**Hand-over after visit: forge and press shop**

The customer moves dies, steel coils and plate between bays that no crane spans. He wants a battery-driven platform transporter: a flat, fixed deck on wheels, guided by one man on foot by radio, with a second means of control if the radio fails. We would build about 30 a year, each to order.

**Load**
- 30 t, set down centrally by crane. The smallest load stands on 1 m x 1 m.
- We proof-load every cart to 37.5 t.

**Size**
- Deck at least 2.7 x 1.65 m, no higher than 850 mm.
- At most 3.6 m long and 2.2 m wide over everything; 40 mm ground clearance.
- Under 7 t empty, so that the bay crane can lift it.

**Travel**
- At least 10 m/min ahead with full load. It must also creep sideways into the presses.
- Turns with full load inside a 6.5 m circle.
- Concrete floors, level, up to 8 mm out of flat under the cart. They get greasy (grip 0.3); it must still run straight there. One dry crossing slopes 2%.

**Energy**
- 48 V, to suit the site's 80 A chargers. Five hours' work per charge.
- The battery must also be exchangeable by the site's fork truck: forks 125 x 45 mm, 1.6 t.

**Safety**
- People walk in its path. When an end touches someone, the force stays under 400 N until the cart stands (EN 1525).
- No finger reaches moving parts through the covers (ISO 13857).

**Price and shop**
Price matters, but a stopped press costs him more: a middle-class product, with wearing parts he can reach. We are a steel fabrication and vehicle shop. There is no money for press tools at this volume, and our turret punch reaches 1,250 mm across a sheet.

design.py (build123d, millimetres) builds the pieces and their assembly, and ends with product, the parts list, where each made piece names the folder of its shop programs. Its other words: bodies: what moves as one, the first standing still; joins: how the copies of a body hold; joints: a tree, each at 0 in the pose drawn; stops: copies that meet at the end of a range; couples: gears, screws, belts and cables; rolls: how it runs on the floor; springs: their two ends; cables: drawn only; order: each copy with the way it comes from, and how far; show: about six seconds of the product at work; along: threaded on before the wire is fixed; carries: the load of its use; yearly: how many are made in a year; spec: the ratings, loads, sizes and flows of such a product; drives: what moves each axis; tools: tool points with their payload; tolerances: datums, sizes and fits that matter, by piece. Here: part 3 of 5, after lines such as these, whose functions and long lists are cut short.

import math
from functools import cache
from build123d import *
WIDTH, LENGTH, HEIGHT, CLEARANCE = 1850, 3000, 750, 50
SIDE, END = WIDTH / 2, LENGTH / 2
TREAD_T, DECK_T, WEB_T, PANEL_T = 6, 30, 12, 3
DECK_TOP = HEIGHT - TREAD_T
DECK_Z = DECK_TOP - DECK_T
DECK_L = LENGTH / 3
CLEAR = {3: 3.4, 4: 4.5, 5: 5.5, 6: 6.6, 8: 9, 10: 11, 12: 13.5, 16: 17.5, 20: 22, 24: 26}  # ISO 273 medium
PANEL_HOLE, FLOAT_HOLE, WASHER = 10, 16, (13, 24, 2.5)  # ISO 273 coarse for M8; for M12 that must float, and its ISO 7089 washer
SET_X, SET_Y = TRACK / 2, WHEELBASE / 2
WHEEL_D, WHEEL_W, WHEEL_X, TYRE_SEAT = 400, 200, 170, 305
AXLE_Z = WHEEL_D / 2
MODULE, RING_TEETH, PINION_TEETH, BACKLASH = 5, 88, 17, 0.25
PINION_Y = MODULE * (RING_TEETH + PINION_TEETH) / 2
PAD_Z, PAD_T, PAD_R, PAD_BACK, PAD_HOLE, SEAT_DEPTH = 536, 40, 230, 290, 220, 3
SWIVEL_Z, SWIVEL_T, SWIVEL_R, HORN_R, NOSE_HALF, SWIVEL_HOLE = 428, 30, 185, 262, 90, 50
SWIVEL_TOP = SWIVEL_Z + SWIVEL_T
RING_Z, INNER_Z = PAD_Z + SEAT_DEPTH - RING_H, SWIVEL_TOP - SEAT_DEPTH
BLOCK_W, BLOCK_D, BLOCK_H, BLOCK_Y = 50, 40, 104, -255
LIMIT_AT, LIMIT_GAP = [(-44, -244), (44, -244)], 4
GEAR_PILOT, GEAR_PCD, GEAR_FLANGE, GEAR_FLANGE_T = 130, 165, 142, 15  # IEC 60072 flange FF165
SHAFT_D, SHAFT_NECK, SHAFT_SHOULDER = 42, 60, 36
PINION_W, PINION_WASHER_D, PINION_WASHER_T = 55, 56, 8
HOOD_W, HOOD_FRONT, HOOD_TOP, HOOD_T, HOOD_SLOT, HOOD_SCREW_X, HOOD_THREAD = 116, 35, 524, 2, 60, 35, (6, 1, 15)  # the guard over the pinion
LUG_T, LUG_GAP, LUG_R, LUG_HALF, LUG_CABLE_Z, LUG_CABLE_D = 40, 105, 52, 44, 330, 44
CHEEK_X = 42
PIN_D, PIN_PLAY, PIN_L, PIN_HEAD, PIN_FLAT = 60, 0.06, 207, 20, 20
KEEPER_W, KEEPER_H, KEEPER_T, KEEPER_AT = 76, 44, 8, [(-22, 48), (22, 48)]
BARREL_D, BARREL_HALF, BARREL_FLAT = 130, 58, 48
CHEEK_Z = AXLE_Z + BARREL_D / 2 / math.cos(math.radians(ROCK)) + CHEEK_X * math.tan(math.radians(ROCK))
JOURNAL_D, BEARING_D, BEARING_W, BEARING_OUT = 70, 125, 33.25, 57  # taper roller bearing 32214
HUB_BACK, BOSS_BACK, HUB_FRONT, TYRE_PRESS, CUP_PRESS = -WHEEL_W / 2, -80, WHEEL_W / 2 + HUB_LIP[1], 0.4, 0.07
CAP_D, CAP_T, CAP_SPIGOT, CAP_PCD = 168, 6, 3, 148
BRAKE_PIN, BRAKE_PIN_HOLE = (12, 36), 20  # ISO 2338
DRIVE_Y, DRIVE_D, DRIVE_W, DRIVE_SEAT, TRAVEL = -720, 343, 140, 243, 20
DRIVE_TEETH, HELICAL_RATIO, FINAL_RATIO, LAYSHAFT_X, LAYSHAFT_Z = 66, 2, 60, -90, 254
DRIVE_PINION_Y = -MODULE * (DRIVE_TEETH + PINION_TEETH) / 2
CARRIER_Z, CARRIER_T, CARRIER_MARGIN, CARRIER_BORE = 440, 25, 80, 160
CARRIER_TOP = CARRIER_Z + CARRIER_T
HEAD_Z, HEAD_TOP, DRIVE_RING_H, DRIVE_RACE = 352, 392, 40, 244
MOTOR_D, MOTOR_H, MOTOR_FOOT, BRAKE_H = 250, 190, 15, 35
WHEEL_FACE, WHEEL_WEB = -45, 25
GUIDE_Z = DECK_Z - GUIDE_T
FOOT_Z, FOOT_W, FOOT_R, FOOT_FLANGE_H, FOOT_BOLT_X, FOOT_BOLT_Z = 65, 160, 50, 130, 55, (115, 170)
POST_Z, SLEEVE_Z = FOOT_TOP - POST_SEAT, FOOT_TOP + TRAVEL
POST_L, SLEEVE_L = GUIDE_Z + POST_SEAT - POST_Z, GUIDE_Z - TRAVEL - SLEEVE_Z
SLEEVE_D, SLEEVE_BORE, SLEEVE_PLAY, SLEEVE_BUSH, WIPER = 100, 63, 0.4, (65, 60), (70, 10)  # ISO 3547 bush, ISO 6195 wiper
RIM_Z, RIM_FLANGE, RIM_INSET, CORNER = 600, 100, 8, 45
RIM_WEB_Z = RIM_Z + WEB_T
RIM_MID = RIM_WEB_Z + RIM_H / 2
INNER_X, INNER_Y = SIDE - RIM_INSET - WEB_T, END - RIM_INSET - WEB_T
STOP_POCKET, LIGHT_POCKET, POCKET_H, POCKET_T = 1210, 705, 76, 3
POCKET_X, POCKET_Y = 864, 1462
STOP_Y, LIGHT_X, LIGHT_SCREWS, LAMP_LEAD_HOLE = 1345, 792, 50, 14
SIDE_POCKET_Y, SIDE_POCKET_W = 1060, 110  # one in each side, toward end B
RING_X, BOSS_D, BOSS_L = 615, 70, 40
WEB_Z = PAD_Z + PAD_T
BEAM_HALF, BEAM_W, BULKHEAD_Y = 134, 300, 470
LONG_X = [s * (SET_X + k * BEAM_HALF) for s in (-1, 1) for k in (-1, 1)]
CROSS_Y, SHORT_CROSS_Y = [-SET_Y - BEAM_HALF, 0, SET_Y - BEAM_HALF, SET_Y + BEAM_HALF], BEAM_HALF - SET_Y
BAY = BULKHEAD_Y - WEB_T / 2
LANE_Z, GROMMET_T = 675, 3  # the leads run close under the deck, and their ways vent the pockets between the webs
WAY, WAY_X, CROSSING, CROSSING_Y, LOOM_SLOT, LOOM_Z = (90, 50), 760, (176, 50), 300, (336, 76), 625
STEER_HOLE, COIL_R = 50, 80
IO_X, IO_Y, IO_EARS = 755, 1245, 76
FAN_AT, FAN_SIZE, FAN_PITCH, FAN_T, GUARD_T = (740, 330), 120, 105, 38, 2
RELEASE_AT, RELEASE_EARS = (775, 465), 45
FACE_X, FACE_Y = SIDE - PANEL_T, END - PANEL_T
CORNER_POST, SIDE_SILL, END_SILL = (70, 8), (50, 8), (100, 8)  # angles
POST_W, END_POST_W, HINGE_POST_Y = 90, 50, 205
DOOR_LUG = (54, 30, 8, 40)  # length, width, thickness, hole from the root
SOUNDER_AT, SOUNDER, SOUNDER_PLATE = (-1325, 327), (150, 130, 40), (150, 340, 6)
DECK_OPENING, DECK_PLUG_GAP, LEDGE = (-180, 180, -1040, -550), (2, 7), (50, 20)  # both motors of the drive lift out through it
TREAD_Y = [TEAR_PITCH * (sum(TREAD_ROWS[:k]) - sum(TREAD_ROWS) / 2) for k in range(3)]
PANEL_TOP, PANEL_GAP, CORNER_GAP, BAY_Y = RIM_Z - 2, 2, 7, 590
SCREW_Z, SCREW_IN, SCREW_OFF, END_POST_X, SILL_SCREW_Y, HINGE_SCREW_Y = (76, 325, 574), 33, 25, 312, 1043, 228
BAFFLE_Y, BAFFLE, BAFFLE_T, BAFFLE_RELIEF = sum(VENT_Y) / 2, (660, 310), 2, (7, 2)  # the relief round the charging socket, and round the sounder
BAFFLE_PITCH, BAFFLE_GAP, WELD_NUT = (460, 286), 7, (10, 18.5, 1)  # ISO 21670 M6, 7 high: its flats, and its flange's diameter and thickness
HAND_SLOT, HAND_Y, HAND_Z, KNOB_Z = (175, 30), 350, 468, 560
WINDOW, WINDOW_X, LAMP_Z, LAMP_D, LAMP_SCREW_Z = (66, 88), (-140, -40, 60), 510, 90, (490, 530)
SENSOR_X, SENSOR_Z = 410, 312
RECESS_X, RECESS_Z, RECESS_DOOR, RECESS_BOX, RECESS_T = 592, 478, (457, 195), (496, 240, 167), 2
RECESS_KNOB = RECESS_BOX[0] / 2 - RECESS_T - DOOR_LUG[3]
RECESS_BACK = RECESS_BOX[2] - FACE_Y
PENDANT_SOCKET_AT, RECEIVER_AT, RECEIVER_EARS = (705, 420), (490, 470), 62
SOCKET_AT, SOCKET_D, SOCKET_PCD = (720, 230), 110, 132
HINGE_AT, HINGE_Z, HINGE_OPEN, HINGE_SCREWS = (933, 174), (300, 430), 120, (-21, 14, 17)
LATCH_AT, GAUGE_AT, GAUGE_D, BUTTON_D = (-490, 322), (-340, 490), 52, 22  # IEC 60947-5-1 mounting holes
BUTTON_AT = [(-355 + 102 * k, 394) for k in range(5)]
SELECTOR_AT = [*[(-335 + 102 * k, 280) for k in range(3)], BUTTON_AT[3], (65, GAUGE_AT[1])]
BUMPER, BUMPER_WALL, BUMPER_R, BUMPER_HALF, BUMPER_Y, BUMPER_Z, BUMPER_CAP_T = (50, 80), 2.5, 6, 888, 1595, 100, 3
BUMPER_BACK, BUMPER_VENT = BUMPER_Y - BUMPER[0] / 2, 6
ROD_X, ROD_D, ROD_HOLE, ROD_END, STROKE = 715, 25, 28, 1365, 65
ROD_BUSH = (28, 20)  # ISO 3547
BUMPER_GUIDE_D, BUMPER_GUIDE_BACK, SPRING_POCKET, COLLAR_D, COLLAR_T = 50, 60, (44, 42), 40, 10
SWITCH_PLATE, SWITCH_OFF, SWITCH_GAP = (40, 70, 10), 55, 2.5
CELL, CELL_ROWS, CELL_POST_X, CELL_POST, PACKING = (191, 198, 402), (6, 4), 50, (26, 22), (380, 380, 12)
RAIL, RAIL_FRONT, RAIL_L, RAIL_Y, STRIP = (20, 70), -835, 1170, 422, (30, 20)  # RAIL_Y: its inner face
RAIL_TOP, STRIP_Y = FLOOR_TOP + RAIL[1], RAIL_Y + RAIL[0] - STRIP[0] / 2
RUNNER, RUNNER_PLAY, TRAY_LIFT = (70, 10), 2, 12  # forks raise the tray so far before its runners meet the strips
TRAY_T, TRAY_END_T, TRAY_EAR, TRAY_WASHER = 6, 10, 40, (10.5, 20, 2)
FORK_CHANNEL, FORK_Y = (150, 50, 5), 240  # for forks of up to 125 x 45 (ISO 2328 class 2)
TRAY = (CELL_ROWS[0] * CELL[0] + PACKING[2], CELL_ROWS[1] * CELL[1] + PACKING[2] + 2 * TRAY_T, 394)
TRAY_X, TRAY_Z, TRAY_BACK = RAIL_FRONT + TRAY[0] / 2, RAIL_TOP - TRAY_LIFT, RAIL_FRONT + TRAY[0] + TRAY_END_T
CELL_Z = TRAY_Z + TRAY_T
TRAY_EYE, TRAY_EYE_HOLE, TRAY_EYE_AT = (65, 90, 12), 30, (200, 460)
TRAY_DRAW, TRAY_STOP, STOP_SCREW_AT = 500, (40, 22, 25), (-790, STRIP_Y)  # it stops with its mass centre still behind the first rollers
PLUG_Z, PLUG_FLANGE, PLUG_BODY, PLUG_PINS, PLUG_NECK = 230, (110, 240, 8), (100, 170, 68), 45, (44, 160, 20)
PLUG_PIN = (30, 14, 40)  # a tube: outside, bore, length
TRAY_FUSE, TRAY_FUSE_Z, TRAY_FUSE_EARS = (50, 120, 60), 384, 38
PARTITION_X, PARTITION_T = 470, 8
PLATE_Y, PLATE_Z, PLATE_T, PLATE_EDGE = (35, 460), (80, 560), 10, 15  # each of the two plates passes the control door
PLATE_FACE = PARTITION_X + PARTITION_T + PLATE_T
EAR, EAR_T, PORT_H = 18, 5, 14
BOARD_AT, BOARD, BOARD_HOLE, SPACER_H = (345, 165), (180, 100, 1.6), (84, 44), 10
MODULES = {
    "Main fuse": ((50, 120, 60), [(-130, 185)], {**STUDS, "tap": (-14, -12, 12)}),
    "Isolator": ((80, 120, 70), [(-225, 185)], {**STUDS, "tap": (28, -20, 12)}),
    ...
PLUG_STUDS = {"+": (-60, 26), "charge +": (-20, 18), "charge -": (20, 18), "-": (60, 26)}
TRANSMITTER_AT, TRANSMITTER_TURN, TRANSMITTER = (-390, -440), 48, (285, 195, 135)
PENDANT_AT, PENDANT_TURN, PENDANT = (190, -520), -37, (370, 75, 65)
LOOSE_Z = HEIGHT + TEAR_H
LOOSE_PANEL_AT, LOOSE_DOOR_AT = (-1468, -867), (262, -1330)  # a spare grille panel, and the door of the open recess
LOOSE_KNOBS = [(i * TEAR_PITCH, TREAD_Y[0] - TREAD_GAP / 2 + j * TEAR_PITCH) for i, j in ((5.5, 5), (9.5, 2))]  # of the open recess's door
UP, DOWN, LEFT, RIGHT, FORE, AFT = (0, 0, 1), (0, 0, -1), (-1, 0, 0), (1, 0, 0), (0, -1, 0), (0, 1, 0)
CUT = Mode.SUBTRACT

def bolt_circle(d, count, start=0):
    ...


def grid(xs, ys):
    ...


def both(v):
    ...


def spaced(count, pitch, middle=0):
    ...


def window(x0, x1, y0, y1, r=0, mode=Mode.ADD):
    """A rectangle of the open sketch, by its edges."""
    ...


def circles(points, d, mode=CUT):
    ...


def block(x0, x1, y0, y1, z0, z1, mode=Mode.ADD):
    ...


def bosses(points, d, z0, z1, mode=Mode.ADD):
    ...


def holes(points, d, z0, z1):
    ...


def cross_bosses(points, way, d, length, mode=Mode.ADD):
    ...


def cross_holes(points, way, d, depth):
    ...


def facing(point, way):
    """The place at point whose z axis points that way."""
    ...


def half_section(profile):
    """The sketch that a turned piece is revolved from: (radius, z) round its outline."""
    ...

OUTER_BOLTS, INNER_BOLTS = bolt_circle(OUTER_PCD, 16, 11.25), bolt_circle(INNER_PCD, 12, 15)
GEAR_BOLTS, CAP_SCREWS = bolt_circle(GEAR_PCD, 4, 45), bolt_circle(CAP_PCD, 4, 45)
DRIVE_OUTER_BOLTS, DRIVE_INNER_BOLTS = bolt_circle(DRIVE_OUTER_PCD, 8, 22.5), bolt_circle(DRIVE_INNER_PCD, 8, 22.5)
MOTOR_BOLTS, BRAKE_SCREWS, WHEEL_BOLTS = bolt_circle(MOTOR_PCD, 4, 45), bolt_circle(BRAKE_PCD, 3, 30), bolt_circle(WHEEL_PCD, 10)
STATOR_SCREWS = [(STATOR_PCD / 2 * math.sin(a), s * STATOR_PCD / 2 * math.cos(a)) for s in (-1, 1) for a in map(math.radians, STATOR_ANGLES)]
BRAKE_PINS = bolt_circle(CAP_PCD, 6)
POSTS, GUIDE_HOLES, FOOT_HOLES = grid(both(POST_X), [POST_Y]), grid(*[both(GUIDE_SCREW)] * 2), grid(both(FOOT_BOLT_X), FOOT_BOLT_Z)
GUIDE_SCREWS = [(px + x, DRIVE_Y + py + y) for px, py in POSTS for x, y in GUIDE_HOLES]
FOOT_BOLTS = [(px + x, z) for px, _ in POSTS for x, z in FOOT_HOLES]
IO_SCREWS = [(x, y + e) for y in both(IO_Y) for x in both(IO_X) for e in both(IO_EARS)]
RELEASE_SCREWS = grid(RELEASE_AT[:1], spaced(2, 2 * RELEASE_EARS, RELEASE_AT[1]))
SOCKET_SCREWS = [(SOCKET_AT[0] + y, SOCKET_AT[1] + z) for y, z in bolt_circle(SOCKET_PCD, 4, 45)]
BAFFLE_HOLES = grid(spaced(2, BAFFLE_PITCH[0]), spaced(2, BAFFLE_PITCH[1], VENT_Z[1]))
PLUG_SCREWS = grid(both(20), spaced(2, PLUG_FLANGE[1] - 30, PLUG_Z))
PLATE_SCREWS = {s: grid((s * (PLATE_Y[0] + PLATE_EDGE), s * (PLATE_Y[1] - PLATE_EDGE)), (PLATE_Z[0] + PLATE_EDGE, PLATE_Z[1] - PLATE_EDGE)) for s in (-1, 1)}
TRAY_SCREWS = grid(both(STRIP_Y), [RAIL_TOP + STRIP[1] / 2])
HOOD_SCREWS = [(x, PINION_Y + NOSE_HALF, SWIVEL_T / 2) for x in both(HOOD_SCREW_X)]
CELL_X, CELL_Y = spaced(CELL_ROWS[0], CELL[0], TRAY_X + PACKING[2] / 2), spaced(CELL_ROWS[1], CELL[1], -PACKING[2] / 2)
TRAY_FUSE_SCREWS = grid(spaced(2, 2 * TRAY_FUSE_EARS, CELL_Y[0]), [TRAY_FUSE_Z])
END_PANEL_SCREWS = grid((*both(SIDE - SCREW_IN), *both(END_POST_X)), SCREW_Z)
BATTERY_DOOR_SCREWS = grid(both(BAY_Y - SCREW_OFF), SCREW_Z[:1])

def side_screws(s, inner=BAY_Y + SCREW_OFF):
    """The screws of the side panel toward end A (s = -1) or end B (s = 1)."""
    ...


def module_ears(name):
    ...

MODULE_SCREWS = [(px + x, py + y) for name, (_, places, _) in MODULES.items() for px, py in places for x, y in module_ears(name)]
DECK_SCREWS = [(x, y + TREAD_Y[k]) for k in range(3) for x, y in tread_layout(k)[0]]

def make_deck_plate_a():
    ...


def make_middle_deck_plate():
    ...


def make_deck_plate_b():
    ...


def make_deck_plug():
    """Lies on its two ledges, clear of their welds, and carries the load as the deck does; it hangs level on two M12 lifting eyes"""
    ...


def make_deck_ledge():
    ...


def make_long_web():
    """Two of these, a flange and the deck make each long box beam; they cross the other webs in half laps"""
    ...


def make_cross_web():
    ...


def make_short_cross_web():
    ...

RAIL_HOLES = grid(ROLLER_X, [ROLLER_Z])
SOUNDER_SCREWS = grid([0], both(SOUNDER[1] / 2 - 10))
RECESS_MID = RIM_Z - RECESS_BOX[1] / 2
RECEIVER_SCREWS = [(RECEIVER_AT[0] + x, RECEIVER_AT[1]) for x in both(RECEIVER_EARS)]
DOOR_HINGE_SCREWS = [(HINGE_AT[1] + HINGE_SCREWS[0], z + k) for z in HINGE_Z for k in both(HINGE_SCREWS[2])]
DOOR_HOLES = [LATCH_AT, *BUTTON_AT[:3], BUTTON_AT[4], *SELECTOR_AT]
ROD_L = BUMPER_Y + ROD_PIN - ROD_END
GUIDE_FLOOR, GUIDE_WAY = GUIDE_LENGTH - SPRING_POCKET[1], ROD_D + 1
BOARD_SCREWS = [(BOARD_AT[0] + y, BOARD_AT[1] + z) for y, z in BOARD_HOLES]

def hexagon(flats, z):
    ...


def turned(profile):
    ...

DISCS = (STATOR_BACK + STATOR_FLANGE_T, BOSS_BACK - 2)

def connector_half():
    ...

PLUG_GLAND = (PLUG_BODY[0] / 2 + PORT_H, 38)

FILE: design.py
STUD_X = PARTITION_X + PARTITION_T + PLUG_NECK[2] + PORT_H


def make_battery_plug():
    """On the partition: its pins are dead once the tray is drawn."""
    (d, bore, l), poles, neck = PLUG_PIN, grid([0], both(PLUG_PINS)), PARTITION_T + PLUG_NECK[2]
    with BuildPart() as part:
        add(connector_half())
        bosses(poles, d, PLUG_BODY[2], PLUG_BODY[2] + l)
        holes(poles, bore, PLUG_BODY[2], PLUG_BODY[2] + l)
        with BuildSketch():
            RectangleRounded(*PLUG_NECK[:2], 6)
        extrude(amount=-neck)
        for z, stud in PLUG_STUDS.values():
            bosses([(0, -z)], stud, -neck - PORT_H, -neck)
    return part.part


TRAY_FUSE_GLAND = TRAY_FUSE[1] / 2 + PORT_H


def make_battery_fuse():
    """A covered holder on the tray's end, in the plus lead."""
    w, l, h = TRAY_FUSE
    with BuildPart() as part:
        with BuildSketch():
            RectangleRounded(2 * TRAY_FUSE_EARS + 22, 30, 6)
            circles(grid(both(TRAY_FUSE_EARS), [0]), CLEAR[8])
        extrude(amount=PLUG_FLANGE[2])
        with BuildSketch():
            RectangleRounded(w, l, 6)
        extrude(amount=h)
        cross_bosses([(0, -TRAY_FUSE_GLAND, PLUG_GLAND[1])], AFT, 32, 2 * TRAY_FUSE_GLAND)
    return part.part


def make_battery_cell():
    w, l, h = CELL
    with BuildPart() as part:  # DIN/EN 60254-2 cell, 10 PzV
        with BuildSketch():
            RectangleRounded(w, l, 8)
        extrude(amount=h)
        chamfer(part.faces().sort_by(Axis.Z)[0].edges(), TRAY_T)
        bosses(grid(both(CELL_POST_X), [0]), CELL_POST[0], h, h + CELL_POST[1])
        bosses([(0, 0)], 32, h, h + 16)
    return part.part


def module(name):
    """A unit on one of the plates: a base with ears, a case, and terminals on its front."""
    (w, l, h), _, ports = MODULES[name]
    with BuildPart() as part:
        with BuildSketch():
            RectangleRounded(w, l + 2 * EAR, 6)
            circles(module_ears(name), CLEAR[6])
        extrude(amount=EAR_T)
        with BuildSketch():
            RectangleRounded(w, l, 6)
        extrude(amount=h)
        for x, y, d in ports.values():
            bosses([(x, y)], d, h, h + PORT_H)
    return part.part


IO_BOX, IO_PORTS, IO_SIDE_PORTS, IO_END_PORTS = (110, 110, 70), spaced(5, 22), both(15), spaced(3, 30)


def make_io_box():
    """Hangs under the deck from z = 0, with M12 sockets underneath and on all sides."""
    (w, l, h), z = IO_BOX, LANE_Z - DECK_Z
    with BuildPart() as part:
        block(-w / 2, w / 2, -l / 2, l / 2, -h, 0)
        with BuildSketch():
            RectangleRounded(30, 2 * IO_EARS + 16, 6)
            circles(grid([0], both(IO_EARS)), CLEAR[8])
        extrude(amount=-EAR_T)
        bosses(grid(IO_PORTS, [0]), 15, -h - PORT_H, -h)
        cross_bosses([(-w / 2 - PORT_H, y, z) for y in IO_SIDE_PORTS], RIGHT, 15, w + 2 * PORT_H)
        cross_bosses([(x, -l / 2 - PORT_H, z) for x in IO_END_PORTS], AFT, 15, l + 2 * PORT_H)
    return part.part


def make_fan():
    with BuildPart() as part:
        with BuildSketch():
            RectangleRounded(FAN_SIZE, FAN_SIZE, 6)
            Circle(FAN_SIZE / 2 - 3, mode=CUT)
            Circle(24)
            with PolarLocations(40, 6):
                Rectangle(40, 8)
            circles(grid(*[both(FAN_PITCH / 2)] * 2), CLEAR[4])
        extrude(amount=FAN_T)
    return part.part


def make_fan_guard():
    eyes = grid(*[both(FAN_PITCH / 2)] * 2)
    with BuildPart() as part:
        with BuildSketch():
            for r in range(54, 10, -9):
                Circle(r)
                Circle(r - GUARD_T, mode=CUT)
            Circle(9)
            for turn in both(45):
                Rectangle(FAN_PITCH * math.sqrt(2), 2 * GUARD_T, rotation=turn)
            circles(eyes, 10, Mode.ADD)
            circles(eyes, CLEAR[4])
        extrude(amount=GUARD_T)
    return part.part


def grommet(l, w, depth=WEB_T):
    """Lines an opening of l x w in a plate; its flange lies on z = 0."""
    with BuildPart() as part:
        for grow, height in ((0, -depth), (GROMMET_T, GROMMET_T)):
            with BuildSketch():
                for by, mode in ((grow, Mode.ADD), (-GROMMET_T, CUT)):
                    Circle(w / 2 + by, mode=mode) if l == w else SlotOverall(l + 2 * by, w + 2 * by, mode=mode)
            extrude(amount=height)
    return part.part


BUTTON_BACK = 42


def button(head):
    """A 22 mm panel device: its front as (radius, z), its threaded neck and contact block behind the panel."""
    return turned([(0, -BUTTON_BACK), (10, -BUTTON_BACK), (10, -18), (BUTTON_D / 2, -18), (BUTTON_D / 2, 0), *head])


def make_stop_button():
    return button([(16, 0), (16, 14), (10, 14), (10, 26), (28, 26), (30, 34), (24, 43), (12, 47), (0, 48)])


def push_button():
    return button([(19, 0), (19, 9), (15, 9), (15, 17), (12, 20), (0, 21)])


def make_selector_switch():
    with BuildPart() as part:
        add(button([(19, 0), (19, 9), (14, 9), (14, 14), (0, 14)]))
        block(-5, 5, -17, 17, 14, 32)
    return part.part


def make_key_switch():
    with BuildPart() as part:
        add(button([(19, 0), (19, 12), (12, 12), (12, 16), (0, 16)]))
        block(-2, 2, -14, 14, 16, 44)
        block(-2, 2, -45, -14, 28, 34)  # the spare key hangs on it
        block(-2, 2, -80, -45, 18, 44)
    return part.part


def make_charge_gauge():
    return turned([(0, -BUTTON_BACK), (GAUGE_D / 2, -BUTTON_BACK), (GAUGE_D / 2, 0), (37, 0), (35, 8), (28, 8), (28, 5), (0, 5)])


SENSOR_BACK = 60


def make_ultrasonic_sensor():
    return turned([(0, -SENSOR_BACK), (8, -SENSOR_BACK), (8, -45), (15, -45), (15, 0), (25, 0), (25, 8), (20, 8), (20, 28), (12, 28), (12, 22), (0, 22)])


def make_pendant_socket():
    return turned([(0, -30), (15, -30), (15, 0), (22, 0), (22, 8), (19, 8), (19, 45), (0, 45)])


def make_radio_receiver():
    with BuildPart() as part:
        block(-50, 50, -50, 30, 0, 45)
        with BuildSketch():
            RectangleRounded(2 * RECEIVER_EARS + 16, 20, 4)
            circles(grid(both(RECEIVER_EARS), [0]), CLEAR[5])
        extrude(amount=EAR_T)
        bosses([(0, 0)], 14, -15, 0)
        cross_bosses([(30, 30, 30)], AFT, 10, 65)
    return part.part


CORNER_LAMP, CORNER_LAMP_SEAT = (166, 72, 28), 6


def make_corner_lamp():
    w, h, t = CORNER_LAMP
    screws = grid(both(LIGHT_SCREWS), [0])
    with BuildPart() as part:
        block(-w / 2, w / 2, -h / 2, h / 2, 0, t - 9)
        cross_bosses([(3 - w / 2, y, t - 9) for y in spaced(3, 23)], RIGHT, 18, w - 6)
        holes(screws, CLEAR[5], 0, t)
        holes(screws, 11, CORNER_LAMP_SEAT, t)
    return part.part


LAMP_PITCH = WINDOW_X[1] - WINDOW_X[0]
LAMP_Y, LAMP_START = FACE_Y - LAMP_D / 2 - 2, WINDOW_X[0] - LAMP_PITCH / 2


def lamp_tier():
    r = LAMP_D / 2
    return turned([(0, 0), (r - 2, 0), (r - 2, 6), (r, 8), (r, LAMP_PITCH - 8), (r - 2, LAMP_PITCH - 6), (r - 2, LAMP_PITCH), (0, LAMP_PITCH)])


def make_signal_lamp_base():
    """The tower lies behind the end panel; z points from the post into the cart, x along the tiers."""
    axis = FACE_Y - WEB_T - LAMP_Y
    with BuildPart() as part:
        cross_bosses([(END_POST_W / 2 + 5, 0, axis)], RIGHT, LAMP_D, END_POST_X + LAMP_START - END_POST_W / 2 - 5)
        block(-20, END_POST_W, -32, 32, 0, 8)
        holes(grid([0], [z - LAMP_Z for z in LAMP_SCREW_Z]), CLEAR[6], 0, 8)
    return part.part


def make_sounder():
    w, h, t = SOUNDER
    with BuildPart() as part:
        with BuildSketch():
            RectangleRounded(w, h, 10)
        extrude(amount=t)
        holes([(0, 0)], 80, t - 8, t)
        holes(SOUNDER_SCREWS, CLEAR[5], 0, t)
        holes(SOUNDER_SCREWS, 11, 6, t)
    return part.part


SOCKET_BACK, SOCKET_COLLAR = 38, (108, 6, 26)


def make_charging_socket():
    """Its two poles and its pilot lie sunk in the insulator, out of a finger's reach."""
    d, z0, z1 = SOCKET_COLLAR
    with BuildPart() as part:
        revolve(half_section([(0, -SOCKET_BACK), (SOCKET_D / 2, -SOCKET_BACK), (SOCKET_D / 2, 0), (75, 0), (75, z0), (d / 2, z0), (d / 2, z1), (46, z1), (46, 0), (36, 0), (36, z1 - 4), (0, z1 - 4)]), Axis.Z)
        holes(grid([0], both(20)), 10, -20, z1)
        holes([(20, 0)], 4, -20, z1)
        holes(bolt_circle(SOCKET_PCD, 4, 45), CLEAR[5], 0, z0)
    return part.part


def make_socket_cap():
    d, z0, z1 = SOCKET_COLLAR
    with BuildPart() as part:
        revolve(half_section([(0, z1), (d / 2, z1), (d / 2, z0 + 6), (d / 2 + 5, z0 + 6), (d / 2 + 5, z1 + 2), (d / 2, z1 + 8), (0, z1 + 8)]), Axis.Z)
        block(-8, 8, -40, 40, z1 + 8, z1 + 22)
    return part.part


KNOB_H = 28


def make_knob():
    return turned([(0, -12), (4, -12), (4, 0), (11, 0), (11, 10), (21, 14), (21, 25), (17, KNOB_H), (0, KNOB_H)])


def make_lifting_ring_base():
    with BuildPart() as part:
        revolve(half_section([(0, -48), (12, -48), (12, 0), (36, 0), (36, 12), (31, 16), (31, 58), (27, 62), (0, 62)]), Axis.Z)
        extrude(hexagon(19, 62), -10, mode=CUT)
        with Locations(BAIL):
            Torus(BAIL_R, BAIL_BAR / 2 + 0.3, mode=CUT)
    return part.part


BAIL_R, BAIL_BAR = 52, 18
BAIL = Pos(0, -BAIL_R, 36)  # its spring folds the ring flat, behind the face of the pressed-in bumper


def make_lifting_ring():
    with BuildPart() as part:
        Torus(BAIL_R, BAIL_BAR / 2)
    return part.part


def make_hinge_fixed_leaf():
    """About the pin; the horn on its knuckle stops the door."""
    stop = [Vector(-4, -u).rotate(Axis.Z, HINGE_OPEN) for u in (7, 13)]
    with BuildPart() as part:
        block(-11, -5, 4, 24, -25, 25)
        with BuildSketch():
            Circle(6)
            Polygon((0, 0), *stop, (-5, 22), (-5, 0), align=None)
        extrude(amount=10, both=True)
        bosses([(0, 0)], 6, -25, 25)
        cross_holes([(-11, HINGE_SCREWS[1], z) for z in both(HINGE_SCREWS[2])], RIGHT, CLEAR[5], 6)
    return part.part


def make_hinge_door_leaf():
    with BuildPart() as part:
        block(-8, -4, -28, -5, -25, 25)
        for s in (-1, 1):
            bosses([(0, 0)], 12, s * 10.1, s * 25)
            block(-6, 0, -8, 0, s * 10.1, s * 25)
        holes([(0, 0)], 6.1, -25, 25)
        cross_holes([(-8, HINGE_SCREWS[0], z) for z in both(HINGE_SCREWS[2])], RIGHT, CLEAR[5], 4)
    return part.part


LATCH_BACK = PANEL_T + WEB_T


def make_latch_body():
    return turned([(6.05, 0.1 - LATCH_BACK), (BUTTON_D / 2, 0.1 - LATCH_BACK), (BUTTON_D / 2, 0), (15, 0), (15, 4), (6.05, 4)])


def make_latch_handle():
    with BuildPart() as part:
        with BuildSketch(Plane.XY.offset(4.1)):
            RectangleRounded(105, 32, 6)
        extrude(amount=12)
        bosses([(0, 0)], 12, -LATCH_BACK, 4.1)
        block(-4, 4, -4, 4, -LATCH_BACK - 3.8, -LATCH_BACK)
        holes([(0, 0)], 5, -LATCH_BACK - 4, -4)
    return part.part


def make_latch_cam():
    """Its bevel rides up behind the post."""
    with BuildPart() as part:
        with BuildSketch():
            window(-75, 12, -12, 12, 8)
            Rectangle(8.1, 8.1, mode=CUT)
        extrude(amount=4)
        chamfer(part.faces().sort_by(Axis.Z)[-1].outer_wire().edges(), 2)
    return part.part


# ==== Bought: hand controls

def make_transmitter_case():
    l, w, h = TRANSMITTER
    with BuildPart() as part:
        for z, shrink in ((0, 50), (40, 30), (55, 6), (h, 0)):
            with BuildSketch(Plane.XY.offset(z)):
                RectangleRounded(l - shrink, w - shrink / 2, 18)
        loft(ruled=True)
        cross_bosses([(-l / 2 - 8, 0, 40)], RIGHT, 48, 40)  # its stop button
        block(-l / 2 - 2, 6 - l / 2, -w / 2 + 25, w / 2 - 25, h - 42, h - 10, CUT)
    return part.part


def make_transmitter_top():
    """Face plate, two joysticks, switches and the guard rail round them."""
    (l, w, _), rail = TRANSMITTER, 78
    with BuildPart() as part:
        with BuildSketch():
            RectangleRounded(l, w, 18)
        extrude(amount=10)
        for x in both(60):
            revolve(Pos(x, 0) * half_section([(0, 10), (32, 10), (12, 42), (6, 42), (6, 66), (14, 70), (14, 96), (0, 100)]), Axis((x, 0, 0), UP))
        bosses(grid(spaced(4, 45), both(55)), 14, 10, 32)
        bosses(grid(both(l / 2 - 12), both(w / 2 - 12)), 16, 10, rail)
        with BuildSketch(Plane.XY.offset(rail)):
            RectangleRounded(l + 30, w + 30, 36)
            RectangleRounded(l - 30, w - 30, 20, mode=CUT)
        extrude(amount=14)
    return part.part


STRAP_PAD = [(-610, -350), (-745, -325), (-880, -345)]


def make_carrying_strap():
    with BuildPart() as part:
        with BuildSketch():
            with BuildLine():
                ThreePointArc(*[(x - STRAP_PAD[1][0], y - STRAP_PAD[1][1]) for x, y in STRAP_PAD])
            trace(line_width=60)
        extrude(amount=45, dir=UP)
        fillet(part.faces().sort_by(Axis.Z)[-1].edges(), 15)
    return part.part


def make_pendant():
    l, w, h = PENDANT
    with BuildPart() as part:
        for x, shrink in ((-l / 2, 0), (l / 2 - 60, 0), (l / 2, 24)):
            with BuildSketch(Plane.YZ.offset(x)):
                with Locations((0, h / 2)):
                    RectangleRounded(w - shrink, h - shrink, 10)
        loft(ruled=True)
        bosses(grid(spaced(4, 50, -70), [0]), 28, h, h + 4)
    return part.part


def make_pendant_stop_button():
    return turned([(0, 0), (12, 0), (12, 6), (20, 6), (20, 16), (0, 19)])


# ==== Where every copy stands

def along(x, y=0, z=0):
    """A plate that stands along the cart, its thickness from x toward +x."""
    return Location(Plane.YZ.offset(x)) * Pos(y, z)


def across(y, x=0, z=0):
    """A plate that stands across the cart, its thickness from y toward -y."""
    return Location(Plane.XZ.offset(-y)) * Pos(x, z)


def heads(points, z, way=UP):
    return [facing((x, y, z), way) for x, y in points]


def on_side(points, x, way):
    return [facing((x, y, z), way) for y, z in points]


def on_end(points, y, way):
    return [facing((x, y, z), way) for x, z in points]


def in_each(frames, *places):
    return [frame * place for frame in frames for place in places]


CORNERS = [(sx, sy) for sy in (-1, 1) for sx in (-1, 1)]
ENDS = [Location(), Rot(Z=180)]
SETS = [Pos(sx * SET_X, sy * SET_Y) * ENDS[sy > 0] for sx, sy in CORNERS]
WHEELS = in_each(SETS, facing((-WHEEL_X, 0, AXLE_Z), LEFT), facing((WHEEL_X, 0, AXLE_Z), RIGHT))
BEARINGS = in_each(WHEELS, Rot(X=180) * Pos(Z=BEARING_OUT - BEARING_W), Pos(Z=BEARING_OUT - BEARING_W))
DRIVE = Pos(0, DRIVE_Y)
DRIVE_AXLE = DRIVE * facing((0, 0, DRIVE_D / 2), RIGHT)
GEARMOTORS = [*in_each(SETS, Pos(0, PINION_Y, SWIVEL_Z)), DRIVE * Pos(0, DRIVE_PINION_Y, CARRIER_TOP) * Rot(Y=180)]
OUTPUTS = [*in_each(GEARMOTORS[:4], Rot(Z=-90)), GEARMOTORS[4] * Rot(Z=90)]
MOTOR_TOP = CARRIER_TOP + MOTOR_H
RODS = grid(both(ROD_X), [BUMPER_Z])
FANS = [facing((FAN_AT[0], s * BAY, FAN_AT[1]), (0, -s, 0)) for s in (-1, 1)]
HINGES = [Pos(*HINGE_AT, z) for z in HINGE_Z]
LATCH = facing((SIDE, *LATCH_AT), RIGHT)
TRANSMITTER_PLACE = Location((*TRANSMITTER_AT, LOOSE_Z), (0, 0, TRANSMITTER_TURN))
PENDANT_PLACE = Location((*PENDANT_AT, LOOSE_Z), (0, 0, PENDANT_TURN))

LIFTING = in_each(ENDS, *on_end(grid(both(RING_X), [RIM_MID]), RIM_INSET - END, FORE))
LAMPS = [facing((sx * LIGHT_X, sy * POCKET_Y, RIM_MID), (0, sy, 0)) for sx, sy in CORNERS]
tier = lambda k: in_each(ENDS, facing((LAMP_START + k * LAMP_PITCH, -LAMP_Y, LAMP_Z), RIGHT))
SWITCH_X, SWITCH_PLATE_Y = ROD_X + SWITCH_OFF, FACE_Y - END_SILL[0]
LAMP_SCREWS = grid(both(LIGHT_SCREWS), [0])
BUMPER_GUIDES = in_each(ENDS, *on_end(RODS, -ROD_END, FORE))
SLEEVE_MOUTHS = in_each([DRIVE], *heads(POSTS, SLEEVE_Z + WIPER[1], DOWN), *heads(POSTS, SLEEVE_Z + SLEEVE_L - WIPER[1]))
FOOT_FACE = -BULKHEAD_Y - 1.5 * WEB_T
ROLLERS = [facing((x, s * RAIL_Y, z), (0, -s, 0)) for s in (-1, 1) for x, z in RAIL_HOLES]
TRAY_FRONT = RAIL_FRONT - TRAY_END_T
BAFFLES = [along(sx * (FACE_X - BAFFLE_GAP - BAFFLE_T / 2) - BAFFLE_T / 2, sy * BAFFLE_Y) for sx, sy in CORNERS]
behind_vents = lambda depth: [facing((sx * (FACE_X - depth), sy * BAFFLE_Y + y, z), (-sx, 0, 0)) for sx, sy in CORNERS for y, z in BAFFLE_HOLES]
RELEASE = facing((RELEASE_AT[0], -BAY, RELEASE_AT[1]), AFT)
OUTER_WEB_X = SET_X + BEAM_HALF + WEB_T / 2
CROSSINGS = [(x, y, math.copysign(1, x) * (1 if abs(x) > SET_X else -1)) for y in both(CROSSING_Y) for x in LONG_X]  # each with the side that its grommet goes in from
WAYS = [(x, sy * y, sy * s) for y, s in ((BULKHEAD_Y, 1), (SET_Y - BEAM_HALF, -1), (SET_Y + BEAM_HALF, 1)) for sy in (-1, 1) for x in both(WAY_X)]
PANEL_SCREWS = {
    "Side panel-1": on_side(side_screws(-1), -SIDE, LEFT),
    "Socket panel-1": on_side(side_screws(1), -SIDE, LEFT),
    "Battery door-1": on_side(BATTERY_DOOR_SCREWS, -SIDE, LEFT),
    "Grille panel-1": on_side(side_screws(-1), SIDE, RIGHT),
    "Long side panel-1": on_side(side_screws(1, HINGE_SCREW_Y), SIDE, RIGHT),
    **{f"End panel-{k + 1}": in_each([end], *on_end(END_PANEL_SCREWS, -END, FORE)) for k, end in enumerate(ENDS)},
}

AT = {
    # Frame
    "Middle deck plate": [Pos(Z=DECK_Z)],
    "Deck plate A": [Pos(0, -DECK_L, DECK_Z)],
    "Deck plate B": [Pos(0, DECK_L, DECK_Z)],
    "Deck ledge": [Pos(0, y, DECK_Z - LEDGE[1]) for y in DECK_OPENING[2:]],
    "Deck plug": [Pos(0, -DECK_L, DECK_Z)],
    "Long web": [along(x - WEB_T / 2) for x in LONG_X],
    "Cross web": [across(y + WEB_T / 2) for y in CROSS_Y],
    "Short cross web": [Pos(0, SHORT_CROSS_Y) * turn * across(WEB_T / 2) for turn in ENDS],
    "Bulkhead": [across(y + WEB_T / 2) for y in both(BULKHEAD_Y)],
    "Beam flange": [Pos(x, 0, WEB_Z - WEB_T) for x in both(SET_X)],
    "Wheel pad": in_each(SETS, Pos(Z=PAD_Z)),
    "Steering stop": in_each(SETS, Pos(0, BLOCK_Y, PAD_Z - BLOCK_H)),
    "Side rim web": [along(x, 0, RIM_MID) for x in (-INNER_X - WEB_T, INNER_X)],
    "End rim web": in_each(ENDS, across(-INNER_Y, 0, RIM_MID)),
    "Side rim flange": in_each(ENDS, Pos(RIM_FLANGE / 2 - SIDE, 0, RIM_Z)),
    "End rim flange": in_each(ENDS, Pos(0, RIM_FLANGE / 2 - END, RIM_Z)),
    "Corner block": [Pos(sx * (SIDE - CORNER / 2), sy * (END - CORNER / 2), RIM_WEB_Z) for sx, sy in CORNERS],
    "Corner pocket": [Location((sx * SIDE, sy * END, RIM_MID), (180 * (sy < 0), 180 * (sx < 0), 0)) for sx, sy in CORNERS],
    "Side pocket": [Location((s * (POCKET_X - POCKET_T), SIDE_POCKET_Y, RIM_MID), (0, 0, -90 * s)) for s in (-1, 1)],
    "Lifting boss": in_each(ENDS, *on_end(grid(both(RING_X), [RIM_MID]), -INNER_Y, AFT)),
    "Corner post": [Location((sx * FACE_X, sy * FACE_Y, CLEARANCE), (0, 0, turn)) for (sx, sy), turn in zip(CORNERS, (0, 90, 270, 180))],
    "Side post": [along(-FACE_X, -BAY_Y), along(-FACE_X, BAY_Y), along(FACE_X - WEB_T, -BAY_Y)],
    "Hinge post": [along(FACE_X - WEB_T, HINGE_POST_Y)],
    "End post": in_each(ENDS, *[across(WEB_T - FACE_Y, x) for x in both(END_POST_X)]),
    "Side sill": [ENDS[1] * across(0, -FACE_X, CLEARANCE)],
    "Vent sill A": [across(0, -FACE_X, CLEARANCE)],
    "Vent sill B": [across(0, -FACE_X, CLEARANCE)],
    "End sill": in_each(ENDS, along(0, -FACE_Y, CLEARANCE)),
    "Floor plate": [Pos(Z=CLEARANCE)],
    "Partition": [along(PARTITION_X)],
    "Battery rail": [across(-RAIL_Y), across(RAIL_Y + RAIL[0])],
    "Rail strip": [Location((RAIL_FRONT, y, z), (180 * (y < 0), 0, 0)) for y, z in TRAY_SCREWS],
    "Recess box": in_each(ENDS, across(RECESS_BACK, RECESS_X, RECESS_MID)),
    "Door lug": [*in_each(ENDS, *[across(DOOR_LUG[2] - FACE_Y, RECESS_X, RECESS_Z) * turn * Pos(RECESS_T - RECESS_BOX[0] / 2, 0) for turn in ENDS]),
                 *[along(-FACE_X, y, RIM_Z) * Rot(Z=-90) for y in both(HAND_Y)]],
    "Sounder plate": [along(FACE_X - SIDE_SILL[0], *SOUNDER_AT)],
    "Switch plate": in_each(ENDS, *[across(-SWITCH_PLATE_Y, x, BUMPER_Z) for x in both(SWITCH_X)]),
    "Bumper guide": BUMPER_GUIDES,
    # Deck covering, panels and their fittings
    "Hatch tread plate": [Pos(0, TREAD_Y[0], DECK_TOP)],
    "Tread plate": [Pos(0, y, DECK_TOP) for y in TREAD_Y[1:]],
    "Deck screw": heads(DECK_SCREWS, HEIGHT),
    "Side panel": [along(-SIDE)],
    "Socket panel": [along(-SIDE)],
    "Battery door": [along(-SIDE)],
    "Grille panel": [along(FACE_X), Location((*LOOSE_PANEL_AT, LOOSE_Z), (0, 0, 180))],
    "Long side panel": [along(FACE_X)],
    "Control door": [along(FACE_X)],
    "End panel": in_each(ENDS, across(-FACE_Y)),
    "Recess door": [ENDS[1] * across(-FACE_Y, RECESS_X, RECESS_Z), Pos(*LOOSE_DOOR_AT, LOOSE_Z)],
    "Vent baffle": BAFFLES[::3],
    "Sounder baffle": BAFFLES[1:2],
    "Socket baffle": BAFFLES[2:3],
    "Baffle nut": behind_vents(0),
    "Baffle screw": behind_vents(BAFFLE_GAP + BAFFLE_T),
    "Panel screw": [place for places in PANEL_SCREWS.values() for place in places],
    "Door knob": [*on_side(grid(both(HAND_Y), [KNOB_Z]), -SIDE, LEFT), *in_each(ENDS[1:], *on_end(grid(spaced(2, 2 * RECESS_KNOB, RECESS_X), [RECESS_Z]), -END, FORE)),
                  *heads(LOOSE_KNOBS, HEIGHT + KNOB_H, DOWN)],
    "Lifting ring base": LIFTING,
    "Lifting ring": in_each(LIFTING, BAIL),
    "Hinge fixed leaf": HINGES,
    "Hinge door leaf": HINGES,
    "Hinge screw": [*on_side(DOOR_HINGE_SCREWS, SIDE + 4, RIGHT), *on_side([(HINGE_AT[1] + HINGE_SCREWS[1], z) for _, z in DOOR_HINGE_SCREWS], FACE_X + 6, RIGHT)],
    "Clinch nut": [*in_each(LAMPS, *heads(LAMP_SCREWS, -POCKET_T, DOWN)), *on_side(SOCKET_SCREWS, -FACE_X, RIGHT), *on_side(DOOR_HINGE_SCREWS, FACE_X, LEFT), *on_end(RECEIVER_SCREWS, RECESS_BACK, AFT)],
    "Latch body": [LATCH],
    "Latch handle": [LATCH],
    "Latch cam": [LATCH * Pos(Z=-LATCH_BACK - 4)],
    "Latch screw": [LATCH * facing((0, 0, -LATCH_BACK - 4), DOWN)],
    # Bumpers
    "Bumper bar": in_each(ENDS, Pos(0, -BUMPER_Y, BUMPER_Z)),
    "Bumper cap": in_each(ENDS, *[Location(Plane((s * BUMPER_HALF, -BUMPER_Y, BUMPER_Z), (s, 1, 0), (s, -1, 0))) for s in (-1, 1)]),
    "Bumper rod": in_each(ENDS, *on_end(RODS, -ROD_END - ROD_L, AFT)),
    "Bumper screw": in_each(ENDS, *heads(grid(both(ROD_X), [-BUMPER_Y]), BUMPER_Z + BUMPER[1] / 2)),
    "Bumper nut": in_each(ENDS, *heads(grid(both(ROD_X), [-BUMPER_Y]), BUMPER_Z - BUMPER[1] / 2, DOWN)),
    "Rod bush": in_each(BUMPER_GUIDES, Location(), Pos(Z=GUIDE_FLOOR - ROD_BUSH[1])),
    "Bumper spring": in_each(ENDS, *on_end(RODS, -BUMPER_BACK, AFT)),
    "Bumper collar": in_each(ENDS, *[place * turn for place, turn in zip(on_end(RODS, -ROD_END, AFT), ENDS[::-1])]),
    "Collar bolt": in_each(ENDS, *on_end(RODS, COLLAR_T - ROD_END, AFT)),
    "Bumper switch": in_each(ENDS, *on_end(grid(both(SWITCH_X), [BUMPER_Z]), -ROD_END - SWITCH_GAP, FORE)),
    "Switch nut": [*in_each(ENDS, *on_end(grid(both(SWITCH_X), [BUMPER_Z]), -SWITCH_PLATE_Y, AFT)), *in_each(SETS, *heads(LIMIT_AT, PAD_Z, DOWN))],
    # Load wheel sets
    "Slewing gear ring": in_each(SETS, Pos(Z=RING_Z) * Rot(Z=180 / RING_TEETH)),
    "Slewing inner ring": in_each(SETS, Pos(Z=INNER_Z)),
    "Ring bolt": in_each(SETS, *heads(OUTER_BOLTS, WEB_Z)),
    "Swivel bolt": in_each(SETS, *heads(INNER_BOLTS, SWIVEL_Z, DOWN)),
    "Swivel plate": in_each(SETS, Pos(Z=SWIVEL_Z)),
    "Yoke lug": in_each(SETS, across(-LUG_GAP / 2, 0, AXLE_Z), across(LUG_GAP / 2 + LUG_T, 0, AXLE_Z)),
    "Yoke cheek": in_each(SETS, *[along(x, 0, (SWIVEL_Z + CHEEK_Z) / 2) for x in (-CHEEK_X, CHEEK_X - WEB_T)]),
    "Rocker": in_each(SETS, Pos(Z=AXLE_Z) * Rot(Y=90)),
    "Grease nipple": in_each(SETS, facing((0, 0, AXLE_Z - BARREL_D / 2), DOWN)),
    "Flanged bush": in_each(SETS, facing((0, -BARREL_FLAT, AXLE_Z), AFT), facing((0, BARREL_FLAT, AXLE_Z), FORE)),
    "Rocker pin": in_each(SETS, Location(Plane((0, -LUG_GAP / 2 - LUG_T - PIN_HEAD, AXLE_Z), UP, AFT))),
    "Keeper plate": in_each(SETS, across(-LUG_GAP / 2 - LUG_T, 0, AXLE_Z)),
    "Keeper bolt": in_each(SETS, *on_end([(x, AXLE_Z + z) for x, z in KEEPER_AT], -LUG_GAP / 2 - LUG_T - KEEPER_T, FORE)),
    "Wheel brake": WHEELS,
    "Wheel brake discs": WHEELS,
    "Wheel brake screw": in_each(WHEELS, *heads(STATOR_SCREWS, DISCS[0])),
    "Brake pin": in_each(WHEELS, *heads(BRAKE_PINS, BOSS_BACK - BRAKE_PIN[1] / 2)),
    "Wheel hub": WHEELS,
    "Load tyre": WHEELS,
    "Bearing cone": BEARINGS,
    "Bearing cup": BEARINGS,
    "Hub seal": in_each(WHEELS, Pos(Z=BOSS_BACK + 2)),
    "Axle locknut": in_each(WHEELS, Pos(Z=BEARING_OUT)),
    "Hub cap": in_each(WHEELS, Pos(Z=HUB_FRONT) * Rot(X=180)),
    "Cap screw": in_each(WHEELS, *heads(CAP_SCREWS, HUB_FRONT + CAP_T)),
    "Steering limit switch": in_each(SETS, *heads(LIMIT_AT, SWIVEL_TOP + LIMIT_GAP)),
    "Steering gearbox": GEARMOTORS[:4],
    "Steering motor": GEARMOTORS[:4],
    "Steering output shaft": OUTPUTS[:4],
    "Steering pinion": in_each(OUTPUTS, Pos(Z=SHAFT_SHOULDER)),
    "Pinion washer": in_each(OUTPUTS, Pos(Z=SHAFT_SHOULDER + PINION_W)),
    "Pinion screw": in_each(OUTPUTS, Pos(Z=SHAFT_SHOULDER + PINION_W + PINION_WASHER_T)),
    "Gearmotor bolt": in_each(GEARMOTORS, *heads(GEAR_BOLTS, -GEAR_FLANGE_T, DOWN)),
    "Pinion guard": in_each(SETS, Pos(0, PINION_Y, HOOD_TOP) * Rot(Y=180)),
    "Guard screw": in_each(SETS, *[facing((x, y + HOOD_T, SWIVEL_Z + z), AFT) for x, y, z in HOOD_SCREWS]),
    "Swivel grommet": in_each(SETS, Pos(Z=INNER_Z)),
    "Lug grommet": in_each(SETS, facing((0, LUG_GAP / 2 + LUG_T, LUG_CABLE_Z), AFT)),
    # Drive
    "Drive carrier": [DRIVE * Pos(Z=CARRIER_Z)],
    "Guide sleeve": in_each([DRIVE], *heads(POSTS, SLEEVE_Z)),
    "Sleeve bush": in_each(SLEEVE_MOUTHS, Pos(Z=-SLEEVE_BUSH[1])),
    "Post wiper": SLEEVE_MOUTHS,
    "Guide post": in_each([DRIVE], *heads(POSTS, POST_Z)),
    "Guide plate": in_each([DRIVE], *heads(POSTS, GUIDE_Z)),
    "Post screw": in_each([DRIVE], *heads(POSTS, DECK_Z)),
    "Guide screw": heads(GUIDE_SCREWS, GUIDE_Z - WASHER[2], DOWN),
    "Drive spring": in_each([DRIVE], *heads(POSTS, CARRIER_TOP)),
    "Foot plate": in_each([DRIVE], *heads(POSTS, FOOT_Z)),
    "Foot flange": [across(FOOT_FACE + WEB_T, x) for x, _ in POSTS],
    "Foot bolt": on_end(FOOT_BOLTS, FOOT_FACE - WASHER[2], FORE),
    "Guide washer": [*heads(GUIDE_SCREWS, GUIDE_Z, DOWN), *on_end(FOOT_BOLTS, FOOT_FACE, FORE)],
    "Post bolt": in_each([DRIVE], *heads(POSTS, FOOT_Z, DOWN)),
    "Drive gear ring": [DRIVE * Pos(Z=HEAD_TOP)],
    "Drive inner ring": [DRIVE * Pos(Z=HEAD_TOP)],
    "Drive ring bolt": in_each([DRIVE], *heads(DRIVE_OUTER_BOLTS, HEAD_TOP + DRIVE_RING_H - 13)),
    "Carrier screw": in_each([DRIVE], *heads(DRIVE_INNER_BOLTS, CARRIER_TOP)),
    "Drive gearbox": [DRIVE],
    "Gearbox input": [DRIVE],
    "Gearbox layshaft": [DRIVE * Pos(LAYSHAFT_X, 0)],
    "Gearbox output": [DRIVE_AXLE],
    "Drive wheel centre": [DRIVE_AXLE],
    "Drive tyre": [DRIVE_AXLE],
    "Wheel bolt": in_each([DRIVE_AXLE], *heads(WHEEL_BOLTS, WHEEL_FACE + WHEEL_WEB)),
    "Traction motor": [DRIVE * Pos(Z=CARRIER_TOP)],
    "Traction rotor": [DRIVE * Pos(Z=CARRIER_TOP)],
    "Motor bolt": in_each([DRIVE], *heads(MOTOR_BOLTS, CARRIER_TOP + MOTOR_FOOT)),
    "Traction brake": [DRIVE * Pos(Z=MOTOR_TOP)],
    "Brake disc": [DRIVE * Pos(Z=MOTOR_TOP)],
    "Brake screw": in_each([DRIVE], *heads(BRAKE_SCREWS, MOTOR_TOP + BRAKE_H - 7)),
    "Drive steering gearbox": GEARMOTORS[4:],
    "Drive steering motor": GEARMOTORS[4:],
    "Drive steering shaft": OUTPUTS[4:],
    "Release handle": [RELEASE],
    "Release screw": on_end(RELEASE_SCREWS, EAR_T - BAY, AFT),
    # Battery
    "Roller stud": ROLLERS,
    "Roller ring": ROLLERS,
    "Roller nut": in_each(ROLLERS, facing((0, 0, -RAIL[0]), DOWN)),
    "Battery tray": [Pos(TRAY_X, 0, TRAY_Z)],
    "Fork channel": [Location((TRAY_X, y, TRAY_Z), (180, 0, 0)) for y in both(FORK_Y)],
    "Tray front": [along(TRAY_FRONT)],
    "Tray end": [along(TRAY_BACK - TRAY_END_T)],
    "Tray runner": [Pos(TRAY_X, y, TRAY_Z - RUNNER[1]) for y in both(RAIL_Y - RUNNER_PLAY - RUNNER[0] / 2)],
    "Tray eye": [across(y + TRAY_EYE[2] / 2, x, TRAY_EYE_AT[1]) * turn for x, turn in zip((TRAY_FRONT, TRAY_BACK), ENDS[::-1]) for y in both(TRAY_EYE_AT[0])],
    "Tray stop": [Pos(STOP_SCREW_AT[0] + 9 + TRAY_DRAW + TRAY_STOP[0] / 2, y, RAIL_TOP + STRIP[1] + 3) for y in both(TRAY[1] / 2 + TRAY_STOP[1] / 2)],
    "Tray stop screw": heads(grid(STOP_SCREW_AT[:1], both(STOP_SCREW_AT[1])), RAIL_TOP + STRIP[1]),
    "Tray screw": on_side(TRAY_SCREWS, TRAY_FRONT - TRAY_WASHER[2], LEFT),
    "Tray washer": on_side(TRAY_SCREWS, TRAY_FRONT, LEFT),
    "Battery cell": heads(grid(CELL_X, CELL_Y), CELL_Z),
    "Cell packing": [*[Pos((a + b) / 2, TRAY[1] / 2 - TRAY_T - PACKING[2] / 2, CELL_Z) for a, b in zip(CELL_X[::2], CELL_X[1::2])],
                     *[Location((RAIL_FRONT + PACKING[2] / 2, (a + b) / 2, CELL_Z), (0, 0, 90)) for a, b in zip(CELL_Y[::2], CELL_Y[1::2])]],
    "Battery socket": on_side([(0, PLUG_Z)], TRAY_BACK, RIGHT),
    "Battery plug": on_side([(0, PLUG_Z)], PARTITION_X, LEFT),
    "Battery fuse": on_side([(CELL_Y[0], TRAY_FUSE_Z)], TRAY_BACK, RIGHT),
    "Fuse screw": on_side(TRAY_FUSE_SCREWS, TRAY_BACK + PLUG_FLANGE[2], RIGHT),
    "Plug screw": [*on_side(PLUG_SCREWS, TRAY_BACK + PLUG_FLANGE[2], RIGHT), *on_side(PLUG_SCREWS, PARTITION_X - PLUG_FLANGE[2], LEFT)],
    # Electrics behind the control door
    "Power plate": [along(PLATE_FACE - PLATE_T)],
    "Controller plate": [along(PLATE_FACE - PLATE_T)],
    "Plate screw": on_side([*PLATE_SCREWS[-1], *PLATE_SCREWS[1]], PLATE_FACE, RIGHT),
    **{name: on_side(places, PLATE_FACE, RIGHT) for name, (_, places, _) in MODULES.items()},
    "Module screw": on_side(MODULE_SCREWS, PLATE_FACE + EAR_T, RIGHT),
    "Board spacer": on_side(BOARD_SCREWS, PLATE_FACE, RIGHT),
    "Stop relay board": on_side([BOARD_AT], PLATE_FACE + SPACER_H, RIGHT),
    "Board screw": on_side(BOARD_SCREWS, PLATE_FACE + SPACER_H + BOARD[2], RIGHT),
    "Fan": in_each(FANS, Pos(Z=GUARD_T)),
    "Fan guard": in_each(FANS, Location(), Pos(Z=GUARD_T + FAN_T)),
    "Fan screw": in_each(FANS, *heads(grid(*[both(FAN_PITCH / 2)] * 2), FAN_T + 2 * GUARD_T)),
    "Loom grommet": on_end([(0, LOOM_Z)], -BULKHEAD_Y - WEB_T / 2, FORE),
    "Crossing grommet": [facing((x + s * WEB_T / 2, y, LANE_Z), (s, 0, 0)) for x, y, s in CROSSINGS],
    "Beam grommet": [*[facing((x, y + s * WEB_T / 2, LANE_Z), (0, s, 0)) for x, y, s in WAYS], *[facing((sx * OUTER_WEB_X, sy * IO_Y, LANE_Z), (sx, 0, 0)) for sx, sy in CORNERS]],
    "Steering grommet": [facing((sx * OUTER_WEB_X, sy * (SET_Y + COIL_R), LANE_Z), (sx, 0, 0)) for sx, sy in CORNERS],
    # Lamps, sensors and controls
    "IO box": [Pos(sx * IO_X, sy * IO_Y, DECK_Z) for sx, sy in CORNERS],
    "IO box screw": heads(IO_SCREWS, DECK_Z - EAR_T, DOWN),
    "Stop button": [facing((sx * POCKET_X, sy * STOP_Y, RIM_MID), (sx, 0, 0)) for sx, sy in CORNERS],
    "Button nut": [*[facing((sx * (POCKET_X - POCKET_T), sy * STOP_Y, RIM_MID), (-sx, 0, 0)) for sx, sy in CORNERS], *on_side(DOOR_HOLES, FACE_X, LEFT)],
    "Corner lamp": LAMPS,
    "Corner lamp screw": in_each(LAMPS, *heads(LAMP_SCREWS, CORNER_LAMP_SEAT)),
    "Signal lamp base": in_each(ENDS, facing((-END_POST_X, WEB_T - FACE_Y, LAMP_Z), AFT)),
    "Red signal lamp": tier(0),
    "Amber signal lamp": tier(1),
    "Green signal lamp": tier(2),
    "Signal lamp screw": in_each(ENDS, *on_end(grid([-END_POST_X], LAMP_SCREW_Z), WEB_T + 8 - FACE_Y, AFT)),
    "Ultrasonic sensor": in_each(ENDS, *on_end(grid(both(SENSOR_X), [SENSOR_Z]), -END, FORE)),
    "Pendant socket": in_each(ENDS, *on_end([PENDANT_SOCKET_AT], RECESS_BACK - RECESS_T, FORE)),
    "Sensor nut": in_each(ENDS, *on_end(grid(both(SENSOR_X), [SENSOR_Z]), -FACE_Y, AFT), *on_end([PENDANT_SOCKET_AT], RECESS_BACK, AFT)),
    "Radio receiver": [across(RECESS_BACK - RECESS_T, *RECEIVER_AT)],
    "Receiver screw": on_end(RECEIVER_SCREWS, RECESS_BACK - RECESS_T - EAR_T, FORE),
    "Sounder": [along(FACE_X - SIDE_SILL[0] + SOUNDER_PLATE[2], *SOUNDER_AT)],
    "Sounder screw": in_each([along(FACE_X - SIDE_SILL[0] + SOUNDER_PLATE[2], *SOUNDER_AT)], *heads(SOUNDER_SCREWS, 6)),
    "Charging socket": on_side([SOCKET_AT], -SIDE, LEFT),
    "Socket cap": on_side([SOCKET_AT], -SIDE, LEFT),
    "Socket screw": on_side(SOCKET_SCREWS, -SIDE - SOCKET_COLLAR[1], LEFT),
    "Charge gauge": on_side([GAUGE_AT], SIDE, RIGHT),
    "Gauge nut": on_side([GAUGE_AT], FACE_X, LEFT),
    "Power lamp": on_side(BUTTON_AT[:1], SIDE, RIGHT),
    "Start button": on_side(BUTTON_AT[1:2], SIDE, RIGHT),
    "Off button": on_side(BUTTON_AT[2:3], SIDE, RIGHT),
    "Key switch": on_side(BUTTON_AT[4:], SIDE, RIGHT),
    "Selector switch": on_side(SELECTOR_AT, SIDE, RIGHT),
    "Transmitter case": [TRANSMITTER_PLACE],
    "Transmitter top": [TRANSMITTER_PLACE * Pos(Z=TRANSMITTER[2])],
    "Carrying strap": [Pos(*STRAP_PAD[1], LOOSE_Z)],
    "Pendant": [PENDANT_PLACE],
    "Pendant stop button": [PENDANT_PLACE * Pos(70, 0, PENDANT[2])],
}


def placed(name, piece):
    return [place * piece for place in AT[name]]


if __name__ == "__main__":
    assembly = Compound(children=[
        *placed("Middle deck plate", make_middle_deck_plate()),  # Middle deck plate
        *placed("Deck plate A", make_deck_plate_a()),  # Deck plate A
        *placed("Deck plate B", make_deck_plate_b()),  # Deck plate B
        *placed("Deck ledge", make_deck_ledge()),  # Deck ledge
        *placed("Deck plug", make_deck_plug()),  # Deck plug
        *placed("Long web", make_long_web()),  # Long web
        *placed("Cross web", make_cross_web()),  # Cross web
        *placed("Short cross web", make_short_cross_web()),  # Short cross web
